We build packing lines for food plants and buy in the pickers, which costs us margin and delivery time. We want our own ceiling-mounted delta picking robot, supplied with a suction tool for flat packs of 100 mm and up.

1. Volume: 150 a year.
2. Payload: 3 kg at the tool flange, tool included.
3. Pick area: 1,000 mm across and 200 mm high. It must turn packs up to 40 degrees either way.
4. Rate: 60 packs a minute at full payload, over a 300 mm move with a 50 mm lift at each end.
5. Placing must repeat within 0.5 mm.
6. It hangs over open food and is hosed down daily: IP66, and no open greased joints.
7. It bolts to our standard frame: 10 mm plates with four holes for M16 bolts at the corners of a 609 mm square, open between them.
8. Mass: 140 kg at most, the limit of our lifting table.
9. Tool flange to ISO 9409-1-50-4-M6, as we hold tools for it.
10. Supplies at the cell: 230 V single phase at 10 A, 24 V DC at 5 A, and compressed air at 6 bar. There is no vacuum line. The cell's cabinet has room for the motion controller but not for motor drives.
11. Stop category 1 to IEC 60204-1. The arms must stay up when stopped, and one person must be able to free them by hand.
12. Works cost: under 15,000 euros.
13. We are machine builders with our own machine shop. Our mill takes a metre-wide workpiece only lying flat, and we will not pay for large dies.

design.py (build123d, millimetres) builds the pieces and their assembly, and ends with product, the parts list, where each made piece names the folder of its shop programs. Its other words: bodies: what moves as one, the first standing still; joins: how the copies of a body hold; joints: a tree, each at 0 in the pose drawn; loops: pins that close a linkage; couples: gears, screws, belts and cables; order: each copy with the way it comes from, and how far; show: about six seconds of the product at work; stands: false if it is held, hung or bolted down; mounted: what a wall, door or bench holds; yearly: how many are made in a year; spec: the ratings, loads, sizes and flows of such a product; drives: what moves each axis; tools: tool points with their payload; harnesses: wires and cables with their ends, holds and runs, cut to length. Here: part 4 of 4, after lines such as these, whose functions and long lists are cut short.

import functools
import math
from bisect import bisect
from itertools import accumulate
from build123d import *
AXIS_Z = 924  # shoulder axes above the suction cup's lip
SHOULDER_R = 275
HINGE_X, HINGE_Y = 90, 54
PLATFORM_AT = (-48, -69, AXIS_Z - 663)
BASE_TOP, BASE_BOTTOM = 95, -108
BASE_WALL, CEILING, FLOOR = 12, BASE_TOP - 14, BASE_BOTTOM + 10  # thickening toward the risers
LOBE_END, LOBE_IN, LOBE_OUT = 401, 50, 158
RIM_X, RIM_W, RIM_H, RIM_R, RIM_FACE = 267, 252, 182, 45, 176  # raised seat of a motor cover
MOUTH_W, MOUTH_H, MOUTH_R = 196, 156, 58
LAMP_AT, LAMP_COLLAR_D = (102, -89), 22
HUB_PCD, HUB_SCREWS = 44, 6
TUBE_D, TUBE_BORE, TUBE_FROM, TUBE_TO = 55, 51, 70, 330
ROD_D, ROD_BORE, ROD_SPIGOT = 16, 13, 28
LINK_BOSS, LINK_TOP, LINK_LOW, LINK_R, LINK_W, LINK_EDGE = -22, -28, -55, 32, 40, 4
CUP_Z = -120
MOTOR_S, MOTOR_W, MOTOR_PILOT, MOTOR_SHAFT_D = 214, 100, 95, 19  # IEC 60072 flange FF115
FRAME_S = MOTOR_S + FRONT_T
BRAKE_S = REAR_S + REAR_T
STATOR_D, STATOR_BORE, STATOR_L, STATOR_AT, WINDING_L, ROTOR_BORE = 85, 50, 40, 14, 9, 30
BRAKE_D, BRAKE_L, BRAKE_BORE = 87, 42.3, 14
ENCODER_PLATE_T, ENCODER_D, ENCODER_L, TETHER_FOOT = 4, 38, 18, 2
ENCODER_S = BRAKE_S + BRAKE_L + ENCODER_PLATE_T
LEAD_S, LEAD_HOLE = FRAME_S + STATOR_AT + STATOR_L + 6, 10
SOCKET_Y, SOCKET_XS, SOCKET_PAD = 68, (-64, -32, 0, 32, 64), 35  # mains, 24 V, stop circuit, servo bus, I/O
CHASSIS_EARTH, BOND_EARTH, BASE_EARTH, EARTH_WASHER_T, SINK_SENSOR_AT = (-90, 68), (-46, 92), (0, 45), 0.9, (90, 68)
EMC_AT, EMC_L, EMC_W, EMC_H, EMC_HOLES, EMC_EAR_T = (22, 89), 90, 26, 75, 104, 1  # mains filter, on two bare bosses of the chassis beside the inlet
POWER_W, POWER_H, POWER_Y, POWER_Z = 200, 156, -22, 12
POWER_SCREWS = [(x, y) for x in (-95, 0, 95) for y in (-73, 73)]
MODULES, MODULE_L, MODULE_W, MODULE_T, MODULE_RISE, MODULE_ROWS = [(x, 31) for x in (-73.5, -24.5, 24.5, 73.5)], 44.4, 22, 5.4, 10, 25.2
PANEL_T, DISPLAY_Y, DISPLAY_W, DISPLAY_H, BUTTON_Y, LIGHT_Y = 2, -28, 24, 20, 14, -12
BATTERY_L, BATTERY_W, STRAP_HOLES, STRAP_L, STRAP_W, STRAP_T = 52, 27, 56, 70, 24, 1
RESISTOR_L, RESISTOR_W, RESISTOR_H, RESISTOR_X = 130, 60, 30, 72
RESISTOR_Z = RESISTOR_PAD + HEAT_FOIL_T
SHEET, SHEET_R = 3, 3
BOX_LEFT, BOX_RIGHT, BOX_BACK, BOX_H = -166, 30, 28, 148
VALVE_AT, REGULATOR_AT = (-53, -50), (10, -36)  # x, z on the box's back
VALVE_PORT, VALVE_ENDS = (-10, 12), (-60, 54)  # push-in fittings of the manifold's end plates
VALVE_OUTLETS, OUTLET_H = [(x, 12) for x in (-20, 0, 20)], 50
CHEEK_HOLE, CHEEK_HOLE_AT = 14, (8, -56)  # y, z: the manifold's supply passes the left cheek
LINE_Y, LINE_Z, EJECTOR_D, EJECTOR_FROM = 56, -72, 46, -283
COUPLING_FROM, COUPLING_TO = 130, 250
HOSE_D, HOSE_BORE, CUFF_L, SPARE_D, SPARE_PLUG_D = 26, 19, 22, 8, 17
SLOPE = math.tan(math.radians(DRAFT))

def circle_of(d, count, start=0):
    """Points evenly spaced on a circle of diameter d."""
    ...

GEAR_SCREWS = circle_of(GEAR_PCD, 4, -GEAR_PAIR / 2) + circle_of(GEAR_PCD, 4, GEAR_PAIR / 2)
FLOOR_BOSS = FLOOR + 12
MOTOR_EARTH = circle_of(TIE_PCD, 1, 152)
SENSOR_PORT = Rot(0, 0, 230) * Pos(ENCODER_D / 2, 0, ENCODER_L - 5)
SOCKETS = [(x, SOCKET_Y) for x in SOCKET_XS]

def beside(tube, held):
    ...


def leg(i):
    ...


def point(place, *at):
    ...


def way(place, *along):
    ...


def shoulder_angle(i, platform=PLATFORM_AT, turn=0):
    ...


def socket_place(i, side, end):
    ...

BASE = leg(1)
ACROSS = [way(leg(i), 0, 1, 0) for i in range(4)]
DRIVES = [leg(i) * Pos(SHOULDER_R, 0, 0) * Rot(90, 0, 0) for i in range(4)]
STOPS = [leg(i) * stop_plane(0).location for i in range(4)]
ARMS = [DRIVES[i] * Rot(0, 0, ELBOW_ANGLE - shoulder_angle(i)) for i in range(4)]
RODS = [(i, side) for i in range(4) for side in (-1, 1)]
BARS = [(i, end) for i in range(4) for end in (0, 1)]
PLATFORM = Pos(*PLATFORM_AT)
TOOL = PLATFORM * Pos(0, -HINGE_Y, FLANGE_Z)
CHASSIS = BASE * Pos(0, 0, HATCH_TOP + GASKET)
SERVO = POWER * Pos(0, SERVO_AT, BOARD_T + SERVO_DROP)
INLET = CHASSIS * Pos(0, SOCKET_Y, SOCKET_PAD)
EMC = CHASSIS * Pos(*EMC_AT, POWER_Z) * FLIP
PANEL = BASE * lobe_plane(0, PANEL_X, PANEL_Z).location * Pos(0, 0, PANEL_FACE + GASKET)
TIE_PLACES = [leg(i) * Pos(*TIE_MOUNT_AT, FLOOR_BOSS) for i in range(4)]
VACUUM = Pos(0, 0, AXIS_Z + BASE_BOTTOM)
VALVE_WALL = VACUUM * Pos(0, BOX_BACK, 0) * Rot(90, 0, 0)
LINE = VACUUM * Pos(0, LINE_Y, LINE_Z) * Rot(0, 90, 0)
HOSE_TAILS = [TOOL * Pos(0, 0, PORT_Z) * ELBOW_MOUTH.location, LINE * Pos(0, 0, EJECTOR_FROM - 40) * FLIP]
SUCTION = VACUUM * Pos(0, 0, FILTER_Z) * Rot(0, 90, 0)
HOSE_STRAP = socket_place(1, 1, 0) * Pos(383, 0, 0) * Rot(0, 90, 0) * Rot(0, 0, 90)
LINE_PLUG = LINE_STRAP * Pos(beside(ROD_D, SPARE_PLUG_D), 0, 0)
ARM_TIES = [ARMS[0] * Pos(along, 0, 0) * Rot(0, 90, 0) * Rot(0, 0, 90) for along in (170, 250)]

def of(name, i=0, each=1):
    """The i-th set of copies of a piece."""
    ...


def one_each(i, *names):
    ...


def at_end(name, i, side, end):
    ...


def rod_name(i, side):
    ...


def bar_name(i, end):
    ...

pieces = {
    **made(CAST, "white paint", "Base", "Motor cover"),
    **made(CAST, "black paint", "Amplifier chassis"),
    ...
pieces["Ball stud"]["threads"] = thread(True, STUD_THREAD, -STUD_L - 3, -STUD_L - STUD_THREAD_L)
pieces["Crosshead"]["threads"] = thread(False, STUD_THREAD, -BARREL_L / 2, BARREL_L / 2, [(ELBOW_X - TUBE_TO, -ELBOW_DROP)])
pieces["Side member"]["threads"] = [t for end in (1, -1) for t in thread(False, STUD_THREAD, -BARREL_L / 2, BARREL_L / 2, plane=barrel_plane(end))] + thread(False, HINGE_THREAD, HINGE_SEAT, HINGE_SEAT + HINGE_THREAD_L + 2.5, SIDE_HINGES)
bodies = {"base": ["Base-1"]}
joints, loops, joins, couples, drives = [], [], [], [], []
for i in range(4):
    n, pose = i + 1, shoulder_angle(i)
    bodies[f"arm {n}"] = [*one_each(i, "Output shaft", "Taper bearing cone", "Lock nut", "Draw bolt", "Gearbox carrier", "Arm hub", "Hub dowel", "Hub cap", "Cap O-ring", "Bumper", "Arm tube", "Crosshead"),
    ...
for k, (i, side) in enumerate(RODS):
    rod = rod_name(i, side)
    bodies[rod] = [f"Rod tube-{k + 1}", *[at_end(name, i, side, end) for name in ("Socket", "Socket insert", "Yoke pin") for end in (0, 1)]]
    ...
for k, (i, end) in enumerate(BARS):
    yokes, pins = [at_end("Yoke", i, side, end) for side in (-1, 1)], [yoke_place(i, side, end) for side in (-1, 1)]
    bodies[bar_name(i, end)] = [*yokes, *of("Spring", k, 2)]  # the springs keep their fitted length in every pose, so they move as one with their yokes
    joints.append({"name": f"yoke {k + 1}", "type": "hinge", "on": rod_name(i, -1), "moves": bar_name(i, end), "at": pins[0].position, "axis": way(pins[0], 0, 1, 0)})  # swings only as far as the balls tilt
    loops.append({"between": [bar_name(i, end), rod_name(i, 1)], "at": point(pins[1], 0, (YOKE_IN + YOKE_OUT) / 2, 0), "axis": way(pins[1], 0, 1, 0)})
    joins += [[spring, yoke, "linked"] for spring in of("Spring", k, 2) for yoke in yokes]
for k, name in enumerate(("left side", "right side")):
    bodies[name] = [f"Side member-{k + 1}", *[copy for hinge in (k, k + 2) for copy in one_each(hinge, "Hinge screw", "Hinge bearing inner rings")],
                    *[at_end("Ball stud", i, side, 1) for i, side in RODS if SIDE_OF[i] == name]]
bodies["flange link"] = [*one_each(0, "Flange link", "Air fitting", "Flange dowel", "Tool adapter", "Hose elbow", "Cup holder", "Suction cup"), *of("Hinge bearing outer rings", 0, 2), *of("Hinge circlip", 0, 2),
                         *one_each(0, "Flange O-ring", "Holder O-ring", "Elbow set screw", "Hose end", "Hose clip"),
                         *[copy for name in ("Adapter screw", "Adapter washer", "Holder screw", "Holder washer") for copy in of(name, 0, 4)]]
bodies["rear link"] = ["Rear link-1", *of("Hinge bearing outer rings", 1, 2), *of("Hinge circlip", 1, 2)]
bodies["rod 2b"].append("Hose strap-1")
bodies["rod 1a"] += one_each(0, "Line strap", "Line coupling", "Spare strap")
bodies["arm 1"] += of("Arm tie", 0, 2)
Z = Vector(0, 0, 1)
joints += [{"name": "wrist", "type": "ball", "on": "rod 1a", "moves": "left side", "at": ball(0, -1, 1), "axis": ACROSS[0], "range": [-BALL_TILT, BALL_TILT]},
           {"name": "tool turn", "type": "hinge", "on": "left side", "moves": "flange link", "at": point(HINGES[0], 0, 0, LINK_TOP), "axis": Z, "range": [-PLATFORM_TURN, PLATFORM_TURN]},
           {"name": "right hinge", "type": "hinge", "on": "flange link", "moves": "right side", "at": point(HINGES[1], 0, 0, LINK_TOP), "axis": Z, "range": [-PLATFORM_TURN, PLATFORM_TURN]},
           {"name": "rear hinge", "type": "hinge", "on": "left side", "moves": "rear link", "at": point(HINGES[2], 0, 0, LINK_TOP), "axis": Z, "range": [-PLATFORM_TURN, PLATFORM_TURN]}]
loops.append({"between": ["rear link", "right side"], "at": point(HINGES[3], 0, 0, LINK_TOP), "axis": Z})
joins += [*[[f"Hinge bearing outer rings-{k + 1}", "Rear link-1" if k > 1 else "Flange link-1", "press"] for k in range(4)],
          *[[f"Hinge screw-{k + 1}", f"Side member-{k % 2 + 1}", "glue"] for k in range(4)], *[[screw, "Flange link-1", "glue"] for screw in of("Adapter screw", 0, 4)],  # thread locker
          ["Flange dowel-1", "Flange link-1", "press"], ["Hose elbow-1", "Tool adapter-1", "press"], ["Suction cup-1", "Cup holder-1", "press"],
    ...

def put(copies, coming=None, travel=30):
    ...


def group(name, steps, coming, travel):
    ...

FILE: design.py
def drive_steps(i):
    n, back, own = i + 1, -ACROSS[i], functools.partial(one_each, i)
    output = [put(own("Bearing housing")), put(own("Taper bearing cup"), -back, 40), put(of("Taper bearing cup", i + 4), back, 50), put(own("Taper bearing cone"), -back, 40), put(own("Output seal"), -back),
              put(own("Output shaft"), -back, 120), put(of("Taper bearing cone", i + 4), back, 80), put(own("Lock nut"), back, 60),
              put(own("Hub dowel"), -back), put(own("Housing O-ring"), -back, 60)]
    rotor = [put(own("Motor shaft")), put(own("Rotor"), back, 140), put(own("Front bearing inner ring", "Front bearing outer ring"), -back, 60), put(own("Rear bearing inner ring", "Rear bearing outer ring"), back, 90)]
    motor = [put(own("Motor frame")), put(own("Stator", "Stator windings"), back, 80), put(own("Lead grommet"), way(DRIVES[i], -1, 0, 0)), put(own("Front shield"), -back),
             *group(f"rotor {n}", rotor, back, 130), put(own("Wave washer"), back, 80), put(own("Rear shield"), back, 90), put(of("Tie screw", i, 4), back, 110),  # the front shield is warmed to take its bearing
             put(own("Brake key"), Z, 60), put(own("Earth lock washer"), back), put(own("Earth screw"), back), put(own("Brake body", "Brake disc"), back, 70), put(own("Encoder plate"), back), put(of("Brake screw", i, 3), back, 70),
             put(own("Encoder", "Encoder disc"), back), put(of("Encoder screw", i, 2), back)]
    return [*group(f"output {n}", output, back, 170), put(of("Housing screw", i, 8), back, 130), put(own("Gearbox case", "Gearbox carrier", "Gearbox sun"), back, 80), put(of("Gearbox screw", i, len(GEAR_SCREWS)), back, 100),
            put(own("Draw bolt"), -back, 140), *group(f"motor {n}", motor, back, 50), put(of("Motor screw", i, 4), back, 180), put(own("Clamp screw"), Z, 110), put(own("Stop buffer"), way(STOPS[i], 0, 0, 1), 40)]


def arm_steps(i):
    # It cures in a jig that takes the hub by its seat and dowel hole and the crosshead by its barrel's ends: 375 apart within 0.05, and parallel within 0.05 degrees
    out, own = way(ARMS[i], 1, 0, 0), functools.partial(one_each, i)
    arm = [put(own("Arm hub")), put(own("Bumper"), way(ARMS[i], 0, -1, 0)), put(own("Arm tube"), out, 50), put(own("Crosshead"), out, 50), *[put(at_end("Ball stud", i, side, 0), ACROSS[i] * side) for side in (-1, 1)]]
    return [*group(f"upper arm {i + 1}", arm, ACROSS[i], 70), *[put(of(name, i, HUB_SCREWS), ACROSS[i], 90) for name in ("Hub washer", "Hub screw")],
            *group(f"cap {i + 1}", [put(own("Hub cap")), put(own("Cap O-ring"), -ACROSS[i])], ACROSS[i], 30)]


def rod_steps(i, side):
    # It cures in a jig with two upright pegs in the inserts' seats, which clock both sockets alike, 825 apart within 0.05
    steps = [put(of("Rod tube", RODS.index((i, side))))]
    for end in (0, 1):
        place = socket_place(i, side, end)
        steps += [put(at_end("Socket", i, side, end), way(place, -1, 0, 0), 40), put(at_end("Socket insert", i, side, end), way(place, 0, 0, 1))]
    return group(rod_name(i, side), steps, way(socket_place(i, side, 0), 0, 0, -1), 30)


def spring_steps(i):
    steps = []
    for end in (0, 1):
        bar = [put(at_end("Yoke", i, -1, end)), put(of("Spring", BARS.index((i, end)), 2), ACROSS[i]), put(at_end("Yoke", i, 1, end), ACROSS[i])]
        steps += group(bar_name(i, end), bar, ACROSS[i], 30)
    return [*steps, *rod_steps(i, 1), put(of("Yoke pin", i, 4), way(socket_place(i, 1, 0), 0, 1, 0), 35)]


def hinge_steps(link):
    return [*[put(one_each(2 * link + k, "Hinge bearing inner rings", "Hinge bearing outer rings"), -Z, 60) for k in (0, 1)], put(of("Hinge circlip", link, 2), -Z, 40)]


FRONT, X, Y = way(PANEL, 0, 0, 1), Vector(1, 0, 0), Vector(0, 1, 0)
CONNECTORS = one_each(0, "Mains inlet", "DC supply inlet", "Stop connector", "Bus connector", "Signal connector")
panel_steps = [put("Panel plate-1"), put(of("Panel standoff", 0, 2), FRONT), put("Light pipe-1", FRONT), put("Display window-1", -FRONT), put("Brake button-1", FRONT), put("Button nut-1", -FRONT), put("Status board-1", -FRONT), put(of("Status screw", 0, 2), -FRONT)]
power_steps = [put("Power board-1"), put([*of("Power module", 0, 4), "Rectifier-1"], Z)]  # soldered on a plate that sets their heights, and tested as one unit
amplifier_steps = [put("Amplifier chassis-1"), put(of("Connector O-ring", 0, 5), Z), put(CONNECTORS, Z), put(["Earth lock washer-5", "Earth lock washer-7", "Heat sink sensor-1"], -Z), put(["Earth screw-5", "Earth screw-7"], -Z),
                   put("Mains filter-1", -Z), put(["Earth lock washer-8", "Earth lock washer-9"], -Z, 90), put(of("Mains filter screw", 0, 2), -Z, 90), *group("power stage", power_steps, -Z, 40), put("Rectifier washer-1", -Z), put([*of("Module screw", 0, 8), "Rectifier screw-1"], -Z),
                   put(of("Board screw", 0, 4 + len(POWER_SCREWS))[4:], -Z), put(of("Board post", 0, 4), -Z), put("Servo board-1", -Z), put(of("Board screw", 0, 4), -Z)]
platform_steps = [*group("flange link", [put("Flange link-1"), *hinge_steps(0), put("Air fitting-1", Z), put("Flange dowel-1", -Z)], None, 0), put(of("Side member", 0, 2), Z),
                  put(of("Hinge screw", 0, 2), -Z, 60), *group("rear link", [put("Rear link-1"), *hinge_steps(1)], -Z, 30), put(of("Hinge screw", 1, 2), -Z, 60),
                  *[put(at_end("Ball stud", i, side, 1), ACROSS[i] * side, 20) for i, side in RODS]]
line_steps = [put("Ejector-1"), put("Exhaust nipple-1", -X), put("Port nut-1", -Y), put("Port O-ring-1", -Y), put(one_each(0, "Filter head", "Filter bowl", "Filter seal", "Filter element", "Filter cap"), -Y),
              *group("coupling", [put("Hose coupling-1"), put("Port O-ring-2", -X)], X, 30)]
order = [
    put("Base-1"),
    # A fixture, pinned to the pads' datum holes, holds the four seats by bore and face, within 0.05 of their places, until the resin has cured; waxed studs keep the screw holes open
    *[put(of("Drive seat", i), -ACROSS[i], 170) for i in range(4)], {"put": of("Seat resin", 0, 4), "in_place": "poured"},
    *[step for i in range(4) for step in drive_steps(i)],
    put("Lamp seal-1", -Z), put("Power lamp-1", -Z), {"put": ["Lamp nut-1"], "path": [Z * 30, way(BASE, -1, 0, 0) * 30, Z * 180]},
    put(of("Tie mount", 0, 4), Z, 200), put("Battery-1", Z, 210), *group("battery strap", [put("Battery strap-1"), put("Battery pad-1", -Z)], Z, 200),
    put("Thermal pad-1", Z, 210), put("Braking resistor-1", Z, 210), put(of("Resistor screw", 0, 4), Z, 210), put("Earth lock washer-6", Z, 210),
    put([*of("Floor screw", 0, 6), "Earth screw-6"], Z, 210),
    put("Panel gasket-1", FRONT), put(of("Small spacer", 1, 4), FRONT), *group("status panel", panel_steps, FRONT, 50), put(of("Panel bolt", 0, 4), FRONT),
    put("Chassis gasket-1", Z), put(of("Chassis spacer", 0, 8), Z), *group("amplifier", amplifier_steps, Z, 100), put(of("Chassis screw", 0, 8), Z),
    put("Inlet gasket-1", Z), put(of("Small spacer", 0, 4), Z),
    *group("inlet box", [put("Inlet frame-1"), put("Inlet box-1", Z), put("Inlet wall-1", way(INLET, 0, 1, 0)), put("Inlet wall-2", way(INLET, 0, -1, 0)), put("Sealing block-1", Z)], Z, 30), put(of("Inlet screw", 0, 4), Z),
    *[step for i in range(4) for step in (put(of("Cover gasket", i), -ACROSS[i], 200), put(of("Cover spacer", i, 4), -ACROSS[i]), put(of("Motor cover", i), -ACROSS[i], 200), put(of("Cover bolt", i, 4), -ACROSS[i]))],
    put(of("Mounting spacer", 0, 4), Z), put(of("Mounting bolt", 0, 4), Z, 60),  # the cell's 10 mm plate, between bolt heads and spacers, is left out
    *[step for i in range(4) for step in arm_steps(i)],
    *group("vacuum bracket", [put("Vacuum carrier-1"), put("Valve box-1", -Z), put(of("Lip nut", 0, 4), -Y)], -Z, 30), put(of("Carrier bolt", 0, 4), -Z), put("Cheek grommet-1", -X),
    put(["Regulator-1", "Regulator knob-1"], -Z, 150), put(["Valve block-1", *of("Valve coil", 0, 3)], -Y, 90), put(of("Valve screw", 0, 3), Y),
    *group("vacuum line", line_steps, Y, 80), put(["Valve screw-4", "Valve screw-5"], -Y, 90), put(of("Filter washer", 0, 2), -X, 20), put(of("Filter bolt", 0, 2), -X, 25),
    *rod_steps(0, -1), *group("platform", platform_steps, way(socket_place(0, -1, 1), 0, 0, 1), 30), *spring_steps(0),
    *[step for i in (1, 2, 3) for step in (*rod_steps(i, -1), *spring_steps(i))],
    put("Flange O-ring-1", -Z), *group("tool adapter", [put("Tool adapter-1"), put("Hose elbow-1", -X), put("Elbow set screw-1", Z)], -Z, 30),
    put(of("Adapter washer", 0, 4), -Z, 40), put(of("Adapter screw", 0, 4), -Z, 100),
    put("Holder O-ring-1", -Z), put("Cup holder-1", -Z), put(of("Holder washer", 0, 4), -Z, 60), put(of("Holder screw", 0, 4), -Z, 90), put("Suction cup-1", -Z),
    *[put(of(name, k), way(tail, 0, 0, 1)) for k, tail in enumerate(HOSE_TAILS) for name in ("Hose end", "Hose clip")],
    {"put": ["Line strap-1", "Spare strap-1", *of("Arm tie", 0, 2)], "in_place": "wound"}, put("Line coupling-1", way(LINE_PLUG, 0, 0, -1), 70), {"put": ["Hose strap-1"], "in_place": "wound"},
]

# ---- Wiring
# Rails: 230 V AC 10 A from the mains inlet, through the Mains filter, F1, two relays, the charging resistor and the Rectifier to the 325 V link of the power board; 24 V DC 5 A from the DC supply inlet,
#   through F1 of the servo board, which makes 5 V and 3.3 V; 3.6 V from the battery keeps the encoders' turn counts.
# Branch fuses on the 24 V: stop circuit 0.5 A, valves 0.5 A, power board and lamp 1 A, each brake 1.5 A.
# Motor 1 to 4 (5.3 A; 14.6 A at 330 N m, for 0.5 s at most; trip at a crest of 24.5 A): Power module 1 to 4 (30 A), J1 to J4 of the power board, harness Drive 1 to 4. Each cable's screen is spliced to its PE core at both plugs,
#   so that the windings' leakage returns through the chassis and the filter's Y capacitors.
# Braking resistor (27 A pulses above 400 V): chopper and J7 of the power board, harness Braking resistor; its thermal switch, at J17 of the servo board, lets the pick end before the robot pauses.
# Encoder, with the winding's sensor, and brake (0.83 A) 1 to 4: J1 to J4 and J5 to J8 of the servo board, in the same harnesses.
# Stop button (two channels, at the cell): Stop connector-1 to J10 and two safety relays. IEC 60204-1 category 1: the motors ramp down along the path within 0.15 s; after 0.25 to 1 s
#   either relay cuts the brakes' feed, the 15 V of the gate drivers and the mains relays, whatever the controllers do.
# Controller: Bus connector-1 to J11. Valves: J12 to Signal connector-1, then the harness Valve cable. Display and brake button, lamp, battery, heat sink sensor: J14, J15, J16, J18.
# Every lead from the base is long enough for the amplifier to stand on edge beside the hatch, on the status panel's side, with its sockets in view.
def socket_of(board, number):
    return {"board": f"{board} board-1", "ref": f"J{number}"}


def end_on(copy, by, place, at, out, row=None, **more):
    return {"on": copy, "by": by, "at": point(place, *at), "out": way(place, *out), **({"row": way(place, *row)} if row else {}), **more}


def hold(place, at, along, **how):
    return {**how, "at": point(place, *at), "along": way(place, *along)}


def led(place, *points):
    return [point(place, *p) for p in points]


def wires(a, b, size, *rows):
    """Rows of net, colour and amps, from pin to like pin."""
    return [[net, f"{a}.{k}", f"{b}.{k}", f"{size} {colour}", amps] for k, (net, colour, amps) in enumerate(rows, 1)]


def cable(kind, a, b, rows):
    return {"kind": kind, "from": a, "to": b, "cores": [[net, str(k), str(k), colour, amps] for k, (net, colour, amps) in enumerate(rows, 1)]}


def harness(name, after, ends, runs, holds=None, **contents):
    return {"name": name, "after": after, "ends": ends, "holds": holds or {}, "runs": runs, **contents}


def hose(name, size, colour, a, b, run, holds=None):
    return harness(name, "Hose strap-1", {"a": a, "b": b}, [["a", *run, "b"]], holds, cables=[{"kind": f"{colour} PU hose {size[0]}x{size[1]}", "d": size[0], "finish": colour, "from": "a", "to": "b"}])


LOOM_R = 6.5  # from a wall to the middle of a drive's bundle
SERVICE_LOOPS = [((-112, 15, -35), (-65, -5, -40)), ((-75, -120, -40), (-5, -70, -45)), ((70, -120, -50), (80, -85, -15)), ((-30, -120, -55), (-100, -100, -25))]  # where the slack of each drive's leads lies


def drive_harnesses(i):
    """Motor and brake end in plugs of their own; one harness takes them and the encoder to the boards."""
    n, drive = i + 1, DRIVES[i]
    phases, coil = [(f"U{n}", "brown", 5.3), (f"V{n}", "black", 5.3), (f"W{n}", "grey", 5.3)], [(f"FEED{n}", "red", 0.83), (f"BRAKE{n}", "blue", 0.83)]
    keyed = {"keyed": f"numbered {n}, as its socket"}

    def inline(by, at, out, mate):
        return {"by": by, "at": point(drive, *at), "out": way(drive, 0, 0, out), "row": way(drive, 0, 1, 0), "mates": mate}

    motor_plug, brake_plug = functools.partial(inline, "Mini-Fit 2x2", (-88, 0, MOTOR_S + 32)), functools.partial(inline, "JST SM 2", (-70, -26, MOTOR_S + 74))
    stator = end_on(f"Stator windings-{n}", "lead", drive, (3.5 - STATOR_D / 2, 0, LEAD_S), (-1, 0, 0), pins={str(k): point(drive, 3.5 - STATOR_D / 2, y, LEAD_S + s) for k, (y, s) in enumerate(circle_of(3, 3) + circle_of(4.6, 3, 60)[:2], 1)})
    motor = harness(f"Motor {n}", f"Earth screw-{n}", {"stator": stator, "frame": end_on(f"Earth screw-{n}", "ring M4", drive, (*MOTOR_EARTH[0], BRAKE_S), (-1, 0, 0), (0, 0, 1)),
                                                       "plug": {**motor_plug(1, f"Drive {n}.motor"), "fitted_in_place": True},
                                                       "sensor": end_on(f"Encoder-{n}", "JST PH 2", drive * Pos(0, 0, ENCODER_S) * SENSOR_PORT, (4, 0, 0), (1, 0, 0), (0, 1, 0), after=f"Encoder screw-{2 * n}", fitted_in_place=True)},
                    [["stator", 68, "plug"], ["frame", 86, "plug"], {"via": ["stator", 135, *led(drive, (-57, -8, BRAKE_S - 2), (-46, -24, ENCODER_S + 3)), "sensor"], "cover": "twisted"}],
                    wires=[*wires("plug", "stator", "0.75 mm2", *phases), ["PE", "plug.4", "frame.1", "0.75 mm2 green-yellow"], *[[f"WINDING{n}_{k}", f"stator.{k + 3}", f"sensor.{k}", "AWG26 PTFE white", 0.01] for k in (1, 2)]])
    brake = harness(f"Brake {n}", f"Encoder plate-{n}", {"coil": end_on(f"Brake body-{n}", "lead", drive, (-BRAKE_D / 2, 0, BRAKE_S + 28), (-1, 0, 0), (0, 1, 0)), "plug": brake_plug(1, f"Drive {n}.brake")},
                    [["coil", 65, "plug"]], wires=wires("plug", "coil", "AWG22", *coil))
    ends = {"motor": motor_plug(-1, f"Motor {n}.plug"), "brake": brake_plug(-1, f"Brake {n}.plug"),
            "encoder": end_on(f"Encoder-{n}", "JST PH 6", drive, (-ENCODER_D / 2 - 4, 0, ENCODER_S + ENCODER_L / 2), (-1, 0, 0), (0, 1, 0)),
            "bridge": {**socket_of("Power", n), **keyed}, "port": {**socket_of("Servo", n), **keyed}, "switch": {**socket_of("Servo", n + 4), **keyed}}
    holds = {"flank": hold(drive, (-MOTOR_W / 2 - 2.9, 22, FRAME_S + 30), (0, 0, -1), by="tape", on=f"Motor frame-{n}"),
             "mouth": hold(drive, (RIM_X - SHOULDER_R - MOUTH_W / 2 + LOOM_R, 0, 156), (0, 0, -1), by="tape", on="Base-1"), "tie": hold(TIE_PLACES[i], (0, -11, 8 + LOOM_R), (-1, 0, 0), tie=f"Tie mount-{n}")}
    to_bridge, to_servo, (motor_loop, servo_loop) = (350, 365, 350, 370)[i], (310, 310, 330, 345)[i], SERVICE_LOOPS[i]
    inward = [180, *led(drive, (-125, -48, 100)), "tie"]
    if n == 3:  # this harness follows the wall, and the fourth the floor, clear of the braking resistor
        inward = [215, *led(drive, (-150, -10, 116)), "tie"]
        holds["tie"] = hold(BASE, (LOBE_OUT - BASE_WALL - (CEILING + 35) * SLOPE - LOOM_R, 8, -35), (0, -1, 0), by="tape", on="Base-1")
    if n == 4:
        inward += [125, *led(BASE, (-36, 58, -82)), "floor"]
        holds["floor"] = hold(BASE, (-50, 5, FLOOR + LOOM_R), (-0.5, -1, 0), by="tape", on="Base-1")
    fork = inward[-1]
    runs = [["motor", 81, "mouth"], ["brake", 133, "mouth"], ["encoder", 135, *led(drive, (-60, 12, BRAKE_S + 13)), "flank", 122, "mouth"],
            {"via": ["mouth", *inward], "cover": "braid"},
            [fork, to_bridge, *led(BASE, motor_loop, (MODULES[i][0], -98, 30)), "bridge"],
            [fork, to_servo, *led(BASE, servo_loop), "port"], {"via": [fork, to_servo, *led(BASE * Pos(0, 0, 8), servo_loop), "switch"], "cover": "twisted"}]
    signals = [("+5V", "red", 0.1), ("GND", "black", 0.1), (f"ENC{n}_A", "green", 0.03), (f"ENC{n}_B", "yellow", 0.03), ("VBAT", "white", 0.01),
               (f"SCREEN{n}", "grey", 0)]  # the screen's drain wire
    screened = [cable("4x0.75 screened cable", "bridge", "motor", [*phases, ("PE", "green-yellow", 0)]), cable("6x0.14 screened twisted-pair cable", "port", "encoder", signals)]
    return [motor, brake, harness(f"Drive {n}", "Floor screw-1", ends, runs, holds, cables=screened, wires=wires("switch", "brake", "AWG22", *coil))]


def inlet_pins(k, contacts):
    """The solder cups in use behind a panel connector."""
    x, y = SOCKETS[k]
    return end_on(CONNECTORS[k], "solder", CHASSIS, (x, y, SOCKET_PAD - 10), (0, 0, -1), pins={str(pin): point(CHASSIS, x + dx, y + dy, SOCKET_PAD - 10) for pin, (dx, dy) in zip(contacts, circle_of(5.5, len(contacts)))})


def inlet_harness(name, k, number, size, contacts, *rows):
    """Rows in the order of the board's pins, from the connector's contacts as listed."""
    run = ["inlet", 155 + 5 * k, *led(CHASSIS, (SOCKET_XS[k], 50, -70)), "board"]
    return harness(name, "Board screw-1", {"inlet": inlet_pins(k, contacts), "board": socket_of("Servo", number)}, [{"via": run, "cover": "twisted"}],
                   wires=[[net, f"inlet.{contact}", *rest] for contact, (net, _, *rest) in zip(contacts, wires("inlet", "board", size, *rows))])


def resistor_leads(x, pitch):
    return end_on("Braking resistor-1", "lead", BASE, (RESISTOR_X + x, (RESISTOR_L - 25) / 2, RESISTOR_Z + RESISTOR_H - 4), (0, 1, 0), (1, 0, 0), pitch=pitch)


LINK_WIRES = [("HIGH24", "red", 0.3), ("GND", "black", 0.3), ("LINK_TX", "green", 0.01), ("LINK_RX", "yellow", 0.01), ("COIL1", "orange", 0.02), ("COIL2", "violet", 0.02)]
STATUS_WIRES = [("+3V3", "red", 0.2), ("GND", "black", 0.2), ("DATA", "green", 0.01), ("CLOCK", "yellow", 0.01), ("LATCH", "white", 0.01), ("BUTTON", "blue", 0.02)]
VALVE_WIRES = [("VALVE24", "brown", 0.13), ("VALVE1", "white", 0.04), ("VALVE2", "blue", 0.04), ("VALVE3", "black", 0.04)]
harnesses = [
    *[loom for i in range(4) for loom in drive_harnesses(i)],
    # IEC 61076-2-111 S coding: line on 1, neutral on 3, earth on the leading PE contact
    harness("Mains", "Board screw-1", {"inlet": inlet_pins(0, (1, 3, "PE")), "filter": end_on("Mains filter-1", "lead", EMC, (-EMC_L / 2, 0, 40), (-1, 0, 0), (0, 1, 0), pitch=6),
                                       "stud": end_on("Earth screw-5", "ring M4", CHASSIS, (*CHASSIS_EARTH, POWER_Z), (0.5, 1, 0), (0, 0, -1))},
            [["inlet", 30, "fork"], ["fork", 65, "filter"], ["fork", 70, "stud"]], {"fork": hold(CHASSIS, (*SOCKETS[0], -5), (0, 0, -1))},
            wires=[["L_IN", "inlet.1", "filter.1", "1.5 mm2 brown", 10], ["N_IN", "inlet.3", "filter.2", "1.5 mm2 blue", 10], ["PE", "inlet.PE", "stud.1", "1.5 mm2 green-yellow"]]),
    harness("Filtered mains", "Board screw-1", {"filter": end_on("Mains filter-1", "lead", EMC, (10 - EMC_L / 2, 0, EMC_H), (0, 0, 1), (1, 0, 0), pitch=6), "board": socket_of("Power", 5)},
            [{"via": ["filter", 115, *led(CHASSIS, (-16, 66, -80)), "board"], "cover": "sleeve"}], wires=wires("filter", "board", "1.5 mm2", ("N", "blue", 10), ("L", "brown", 10))),
    harness("Earth bond", "Floor screw-1", {"base": end_on("Earth screw-6", "ring M4", BASE, (*BASE_EARTH, FLOOR_BOSS), (0, 1, 0), (0, 0, 1)),
                                            "lid": end_on("Earth screw-7", "ring M4", CHASSIS, (*BOND_EARTH, POWER_Z), (-1, 0, 0), (0, 0, -1))},
            [["base", 470, *led(BASE, (-20, 110, -55), (-115, 115, -10), (-85, 92, 70)), "lid"]], wires=[["PE", "base.1", "lid.1", "1.5 mm2 green-yellow"]]),
    harness("Braking resistor", "Floor screw-1", {"board": socket_of("Power", 7), "resistor": resistor_leads(-22, 6)},
            [{"via": ["resistor", 450, *led(BASE, (10, 90, -45), (-100, 70, -35), (-90, 35, 15)), "board"], "cover": "twisted"}],
            wires=[["DC+", "board.1", "resistor.1", "1.5 mm2 silicone red", 3.7], ["DUMP", "board.3", "resistor.2", "1.5 mm2 silicone white", 3.7]]),
    harness("Thermal switch", "Floor screw-1", {"servo": socket_of("Servo", 17), "switch": resistor_leads(-12, 3)},
            [{"via": ["switch", 50, "tie", 320, *led(BASE, (95, 120, -35), (122, 90, 15), (110, 0, 10)), "servo"], "cover": "twisted"}], {"tie": hold(TIE_PLACES[2], (0, -11, 9.6), (1, 0, 0), tie="Tie mount-3")},
            wires=[["STOP24", "servo.1", "switch.1", "AWG24 silicone orange", 0.03], ["COOL", "servo.3", "switch.2", "AWG24 silicone orange", 0.03]]),
    harness("Heat sink sensor", "Board screw-1", {"servo": socket_of("Servo", 18), "sensor": end_on("Heat sink sensor-1", "lead", CHASSIS, (*SINK_SENSOR_AT, POWER_Z - 5), (0, 0, -1), (1, 0, 0), pitch=2)},
            [{"via": ["sensor", 140, *led(CHASSIS, (80, 45, -70)), "servo"], "cover": "twisted"}], wires=wires("servo", "sensor", "AWG26", ("SINK", "white", 0.01), ("GND", "black", 0.01))),
    inlet_harness("24 V", 1, 9, "AWG18", (1, 3), ("+24V_IN", "red", 5), ("GND", "black", 5)),
    inlet_harness("Stop circuit", 2, 10, "AWG22", (1, 2, 5, 6), ("STOP24", "red", 0.03), ("STOP1", "orange", 0.03), ("STOP2", "violet", 0.03), ("GND", "black", 0.03)),
    inlet_harness("Servo bus", 3, 11, "AWG24", (2, 4, 3), ("BUS_A", "green", 0.03), ("BUS_B", "yellow", 0.03), ("GND", "black", 0.03)),
    inlet_harness("Valve outputs", 4, 12, "AWG24", (1, 2, 3, 4), *VALVE_WIRES),
    harness("Board link", "Board screw-1", {"servo": socket_of("Servo", 13), "power": socket_of("Power", 6)}, [["servo", 135, *led(SERVO, (86, -10, 30), (95, -28, 0)), "power"]], wires=wires("servo", "power", "AWG22", *LINK_WIRES)),
    harness("Status panel", "Floor screw-1", {"servo": socket_of("Servo", 14), "panel": socket_of("Status", 1)}, [{"via": ["servo", 230, *led(BASE, (10, -75, -25), (-25, -115, -50)), "wall", 80, "panel"], "cover": "sleeve"}],
            {"wall": hold(BASE, (25, BASE_WALL + (CEILING + 46) * SLOPE + 2 - LOBE_OUT, -46), (1, 0, 0), by="tape", on="Base-1")}, wires=wires("servo", "panel", "AWG26", *STATUS_WIRES)),
    harness("Brake button", "Status screw-1", {"panel": socket_of("Status", 2), "button": end_on("Brake button-1", "solder", PANEL, (0, BUTTON_Y, PANEL_T - 24), (0, 0, -1), (1, 0, 0), pitch=5)},
            [["panel", 40, "button"]], wires=wires("panel", "button", "AWG26", ("BUTTON", "blue", 0.02), ("GND", "black", 0.02))),
    harness("Lamp", "Floor screw-1", {"servo": socket_of("Servo", 15), "lamp": end_on("Power lamp-1", "lead", BASE, (*LAMP_AT, BASE_BOTTOM + 20), (0, 0, 1), (1, 0, 0))},
            [{"via": ["lamp", 330, *led(BASE, (118, -45, -30), (30, -25, -5)), "servo"], "cover": "twisted"}], wires=[["HIGH24", "servo.1", "lamp.1", "AWG24 red", 0.02], ["LAMP", "servo.3", "lamp.2", "AWG24 black", 0.02]]),
    harness("Battery", "Floor screw-1", {"servo": socket_of("Servo", 16), "cell": end_on("Battery-1", "lead", BASE, (0, -BATTERY_L / 2, FLOOR + 14), (0, -1, 0), (1, 0, 0))},
            [{"via": ["cell", 310, *led(BASE, (-30, -100, -65), (-35, -35, -15)), "servo"], "cover": "twisted"}], wires=wires("servo", "cell", "AWG24", ("VBAT", "red", 0.01), ("GND", "black", 0.01))),
]

# Outside: hoses and the valves' cable; points are measured from the middle of the shoulder axes
CENTRE, MANIFOLD = Pos(0, 0, AXIS_Z), VALVE_WALL * Pos(*VALVE_AT)


def rod_hold(i, side, along, d, **how):
    """On the outer side of a rod, so far from its elbow."""
    return hold(socket_place(i, side, 0), (along, 0, -(ROD_D + d) / 2 - 0.3), (1, 0, 0), **(how or {"tie": f"Rod tube-{RODS.index((i, side)) + 1}"}))


def open_end(place, at, out, **more):
    return {"by": "open", "at": point(place, *at), "out": way(place, *out), **more}


harnesses += [
    hose("Vacuum hose", (HOSE_D, HOSE_BORE), "clear", end_on("Hose coupling-1", "fitting", SUCTION, (0, 0, COUPLING_TO), (0, 0, 1)), end_on("Hose elbow-1", "fitting", HOSE_TAILS[0], (0, 0, 0), (0, 0, 1)),
         [830, *led(CENTRE, (415, -15, -220), (520, -135, -213), (470, -320, -215)), "strap", 678, *led(CENTRE, (215, -225, -520), (110, -205, -650))],
         {"strap": hold(HOSE_STRAP, (beside(ROD_D, HOSE_D), 0, 0), (0, 0, 1), by="Hose strap-1")}),
    hose("Blow-off line", (6, 4), "clear", end_on("Valve block-1", "fitting", MANIFOLD, (*VALVE_OUTLETS[2], OUTLET_H), (0, 0, 1)), end_on("Air fitting-1", "fitting", PLATFORM, (0, -HINGE_Y, LINK_BOSS + 14), (0, 0, 1)),
         [752, *led(CENTRE, (49, -130, -140), (140, -280, -135), (205, -385, -85), (275, -425, -25)), "upper", 374, "lower", 395, *led(CENTRE, (7, -160, -531), (-46, -128, -580))],
         {"upper": rod_hold(1, -1, 196, 6), "lower": rod_hold(1, -1, 569, 6)}),
    hose("Exhaust hose", (HOSE_D, HOSE_BORE), "clear", end_on("Exhaust nipple-1", "fitting", HOSE_TAILS[1], (0, 0, 0), (0, 0, 1)), open_end(CENTRE, (-585, LINE_Y, -550), (0.1, 0, 1)),
         [540, *led(CENTRE, (-514, LINE_Y, -249))]),
    hose("Spare air line", (SPARE_D, 6), "black", open_end(leg(0), (275, 100, 215), (0, 0, -1)), end_on("Line coupling-1", "fitting", LINE_PLUG, (0, 0, -24), (0, 0, -1)),
         [430, *led(leg(0), (306, 70, 82)), "tie1", 81, "tie2", 365, *led(ARMS[0], (355, 45, 70), (360, -40, 100)),
          "rod", 300, *led(socket_place(0, -1, 0), (180, -34, -3), (182, -72, -30), (146, -69, -61), (122, -34, -55))],
         {**{f"tie{k}": hold(place, (beside(TUBE_D, SPARE_D), 0, 0), (0, 0, 1), by=f"Arm tie-{k}") for k, place in enumerate(ARM_TIES, 1)},
          "rod": hold(socket_place(0, -1, 0), (128, -(ROD_D + SPARE_D) / 2 - 0.3, 0), (1, 0, 0), tie="Rod tube-1")}),
    hose("Ejector line", (8, 6), "black", end_on("Valve block-1", "fitting", MANIFOLD, (*VALVE_OUTLETS[0], OUTLET_H), (0, 0, 1)), end_on("Ejector-1", "fitting", LINE, (EJECTOR_D / 2, 0, 0), (1, 0, 0)),
         [330, *led(VACUUM, (-78, -75, -95), (-70, -45, -165), (-38, 15, -198))]),
    hose("Manifold supply", (8, 6), "black", end_on("Valve block-1", "fitting", MANIFOLD, (VALVE_ENDS[0], *VALVE_PORT), (-1, 0, 0)), open_end(VACUUM, (-290, 12, -260), (0.2, 0, 1)),
         [295, *led(VACUUM, (BOX_LEFT, *CHEEK_HOLE_AT), (-207, 8, -66), (-258, 10, -142))]),
    hose("Air supply", (8, 6), "black", end_on("Regulator-1", "fitting", VALVE_WALL * Pos(*REGULATOR_AT), (4, -17, 24), (0, -1, 0)), open_end(VACUUM, (-300, 0, -260), (0.2, 0, 1)),
         [250, *led(VACUUM, (-20, 6, -132)), "cheek", 190], {"cheek": hold(VACUUM, (BOX_LEFT, 0, -SHEET - BOX_H - 4.3), (-1, 0, 0), by="tape", on="Valve box-1")}),
    hose("Regulated air", (6, 4), "black", end_on("Regulator-1", "fitting", VALVE_WALL * Pos(*REGULATOR_AT), (-4, -17, 10), (0, -1, 0)), end_on("Valve block-1", "fitting", MANIFOLD, (-10, -19, 10), (0, -1, 0)), [135]),

    harness("Valve cable", "Hose strap-1",
            {"plug": end_on("Signal connector-1", "M12 4", CHASSIS, (*SOCKETS[-1], SOCKET_PAD + 15), (0, 0, 1), after="Inlet gasket-1", fitted_in_place=True), "split": hold(VACUUM, (14, 18, -164), (0.6, 1, 0), by="strip"),
             **{f"coil{k}": end_on(f"Valve coil-{k}", "lead", MANIFOLD, (20 * k - 40, -75, 33), (0, -1, 0), (1, 0, 0)) for k in (1, 2, 3)}},
            [*[[f"coil{k}", long, "split"] for k, long in enumerate((115, 97, 80), 1)], ["split", 325, *led(VACUUM, (36, 130, -130)), "low", 100, "high", 415, *led(CHASSIS, (0, 130, 170), (*SOCKETS[-1], 140)), "plug"]],
            {name: hold(leg(3), (80, (BASE_TOP - z) * SLOPE - LOBE_OUT - 2.8, z), (0, -SLOPE, 1), by="tape", on="Base-1") for name, z in (("low", -50), ("high", 50))},
            cables=[cable("4x0.25 cable", "plug", "split", VALVE_WIRES)],
            wires=[[net, f"split.{core}", f"coil{k}.{pin}", "AWG26 black", 0.04] for k in (1, 2, 3) for net, core, pin in (("VALVE24", 1, 1), (f"VALVE{k}", k + 1, 2))]),
]


def move_to(x, y, drop, turn, seconds):
    """The platform goes to a point under the shoulder axes."""
    return {"move": {f"shoulder {i + 1}": round(shoulder_angle(i, (x, y, AXIS_Z - drop), turn) - shoulder_angle(i), 2) for i in range(4)}, "seconds": seconds}


product = {
    "name": "Four-arm parallel picking robot",
    "yearly": 150,
    "pieces": pieces, "bodies": bodies, "joins": joins, "joints": joints, "loops": loops, "couples": couples, "drives": drives, "order": order, "harnesses": harnesses,
    "tools": [{"on": "Flange link-1", "at": TOOL.position, "payload_kg": 3}],  # with the platform straight, peak torque gives it about 70 m/s2 far out and 110 in the middle; the bare flange, 150; the controller holds turned packs to 25 up and down
    "show": [move_to(-250, -150, 700, 0, 0.8), move_to(-250, -150, 800, 0, 0.4), move_to(-250, -150, 700, 0, 0.4), move_to(0, 0, 680, 15, 0.5), move_to(250, 100, 700, 35, 0.5), move_to(250, 100, 800, 35, 0.4),
             move_to(250, 100, 700, 35, 0.4), move_to(140, 140, 820, 0, 0.6), move_to(140, 140, 1055, 0, 1), move_to(*PLATFORM_AT[:2], AXIS_Z - PLATFORM_AT[2], 0, 1)],
    "spec": {"grams": 122000, "volts": 230, "ip": 66, "mates": [["Flange link-1", "PCD 50"], ["Base-1", "M16"]],
             "flows": [{"of": "air", "bar": 0.6, "in": point(TOOL, 0, 0, CUP_Z - 50), "out": point(HOSE_TAILS[0], 0, 0, -3), "bore": 16},
                       {"of": "air", "bar": 0.6, "in": point(SUCTION, 0, 0, COUPLING_TO - 12), "out": point(LINE, 0, 0, EJECTOR_FROM - 36), "bore": 16}]},
    "stands": False,
    "mounted": of("Mounting spacer", 0, 4),
}
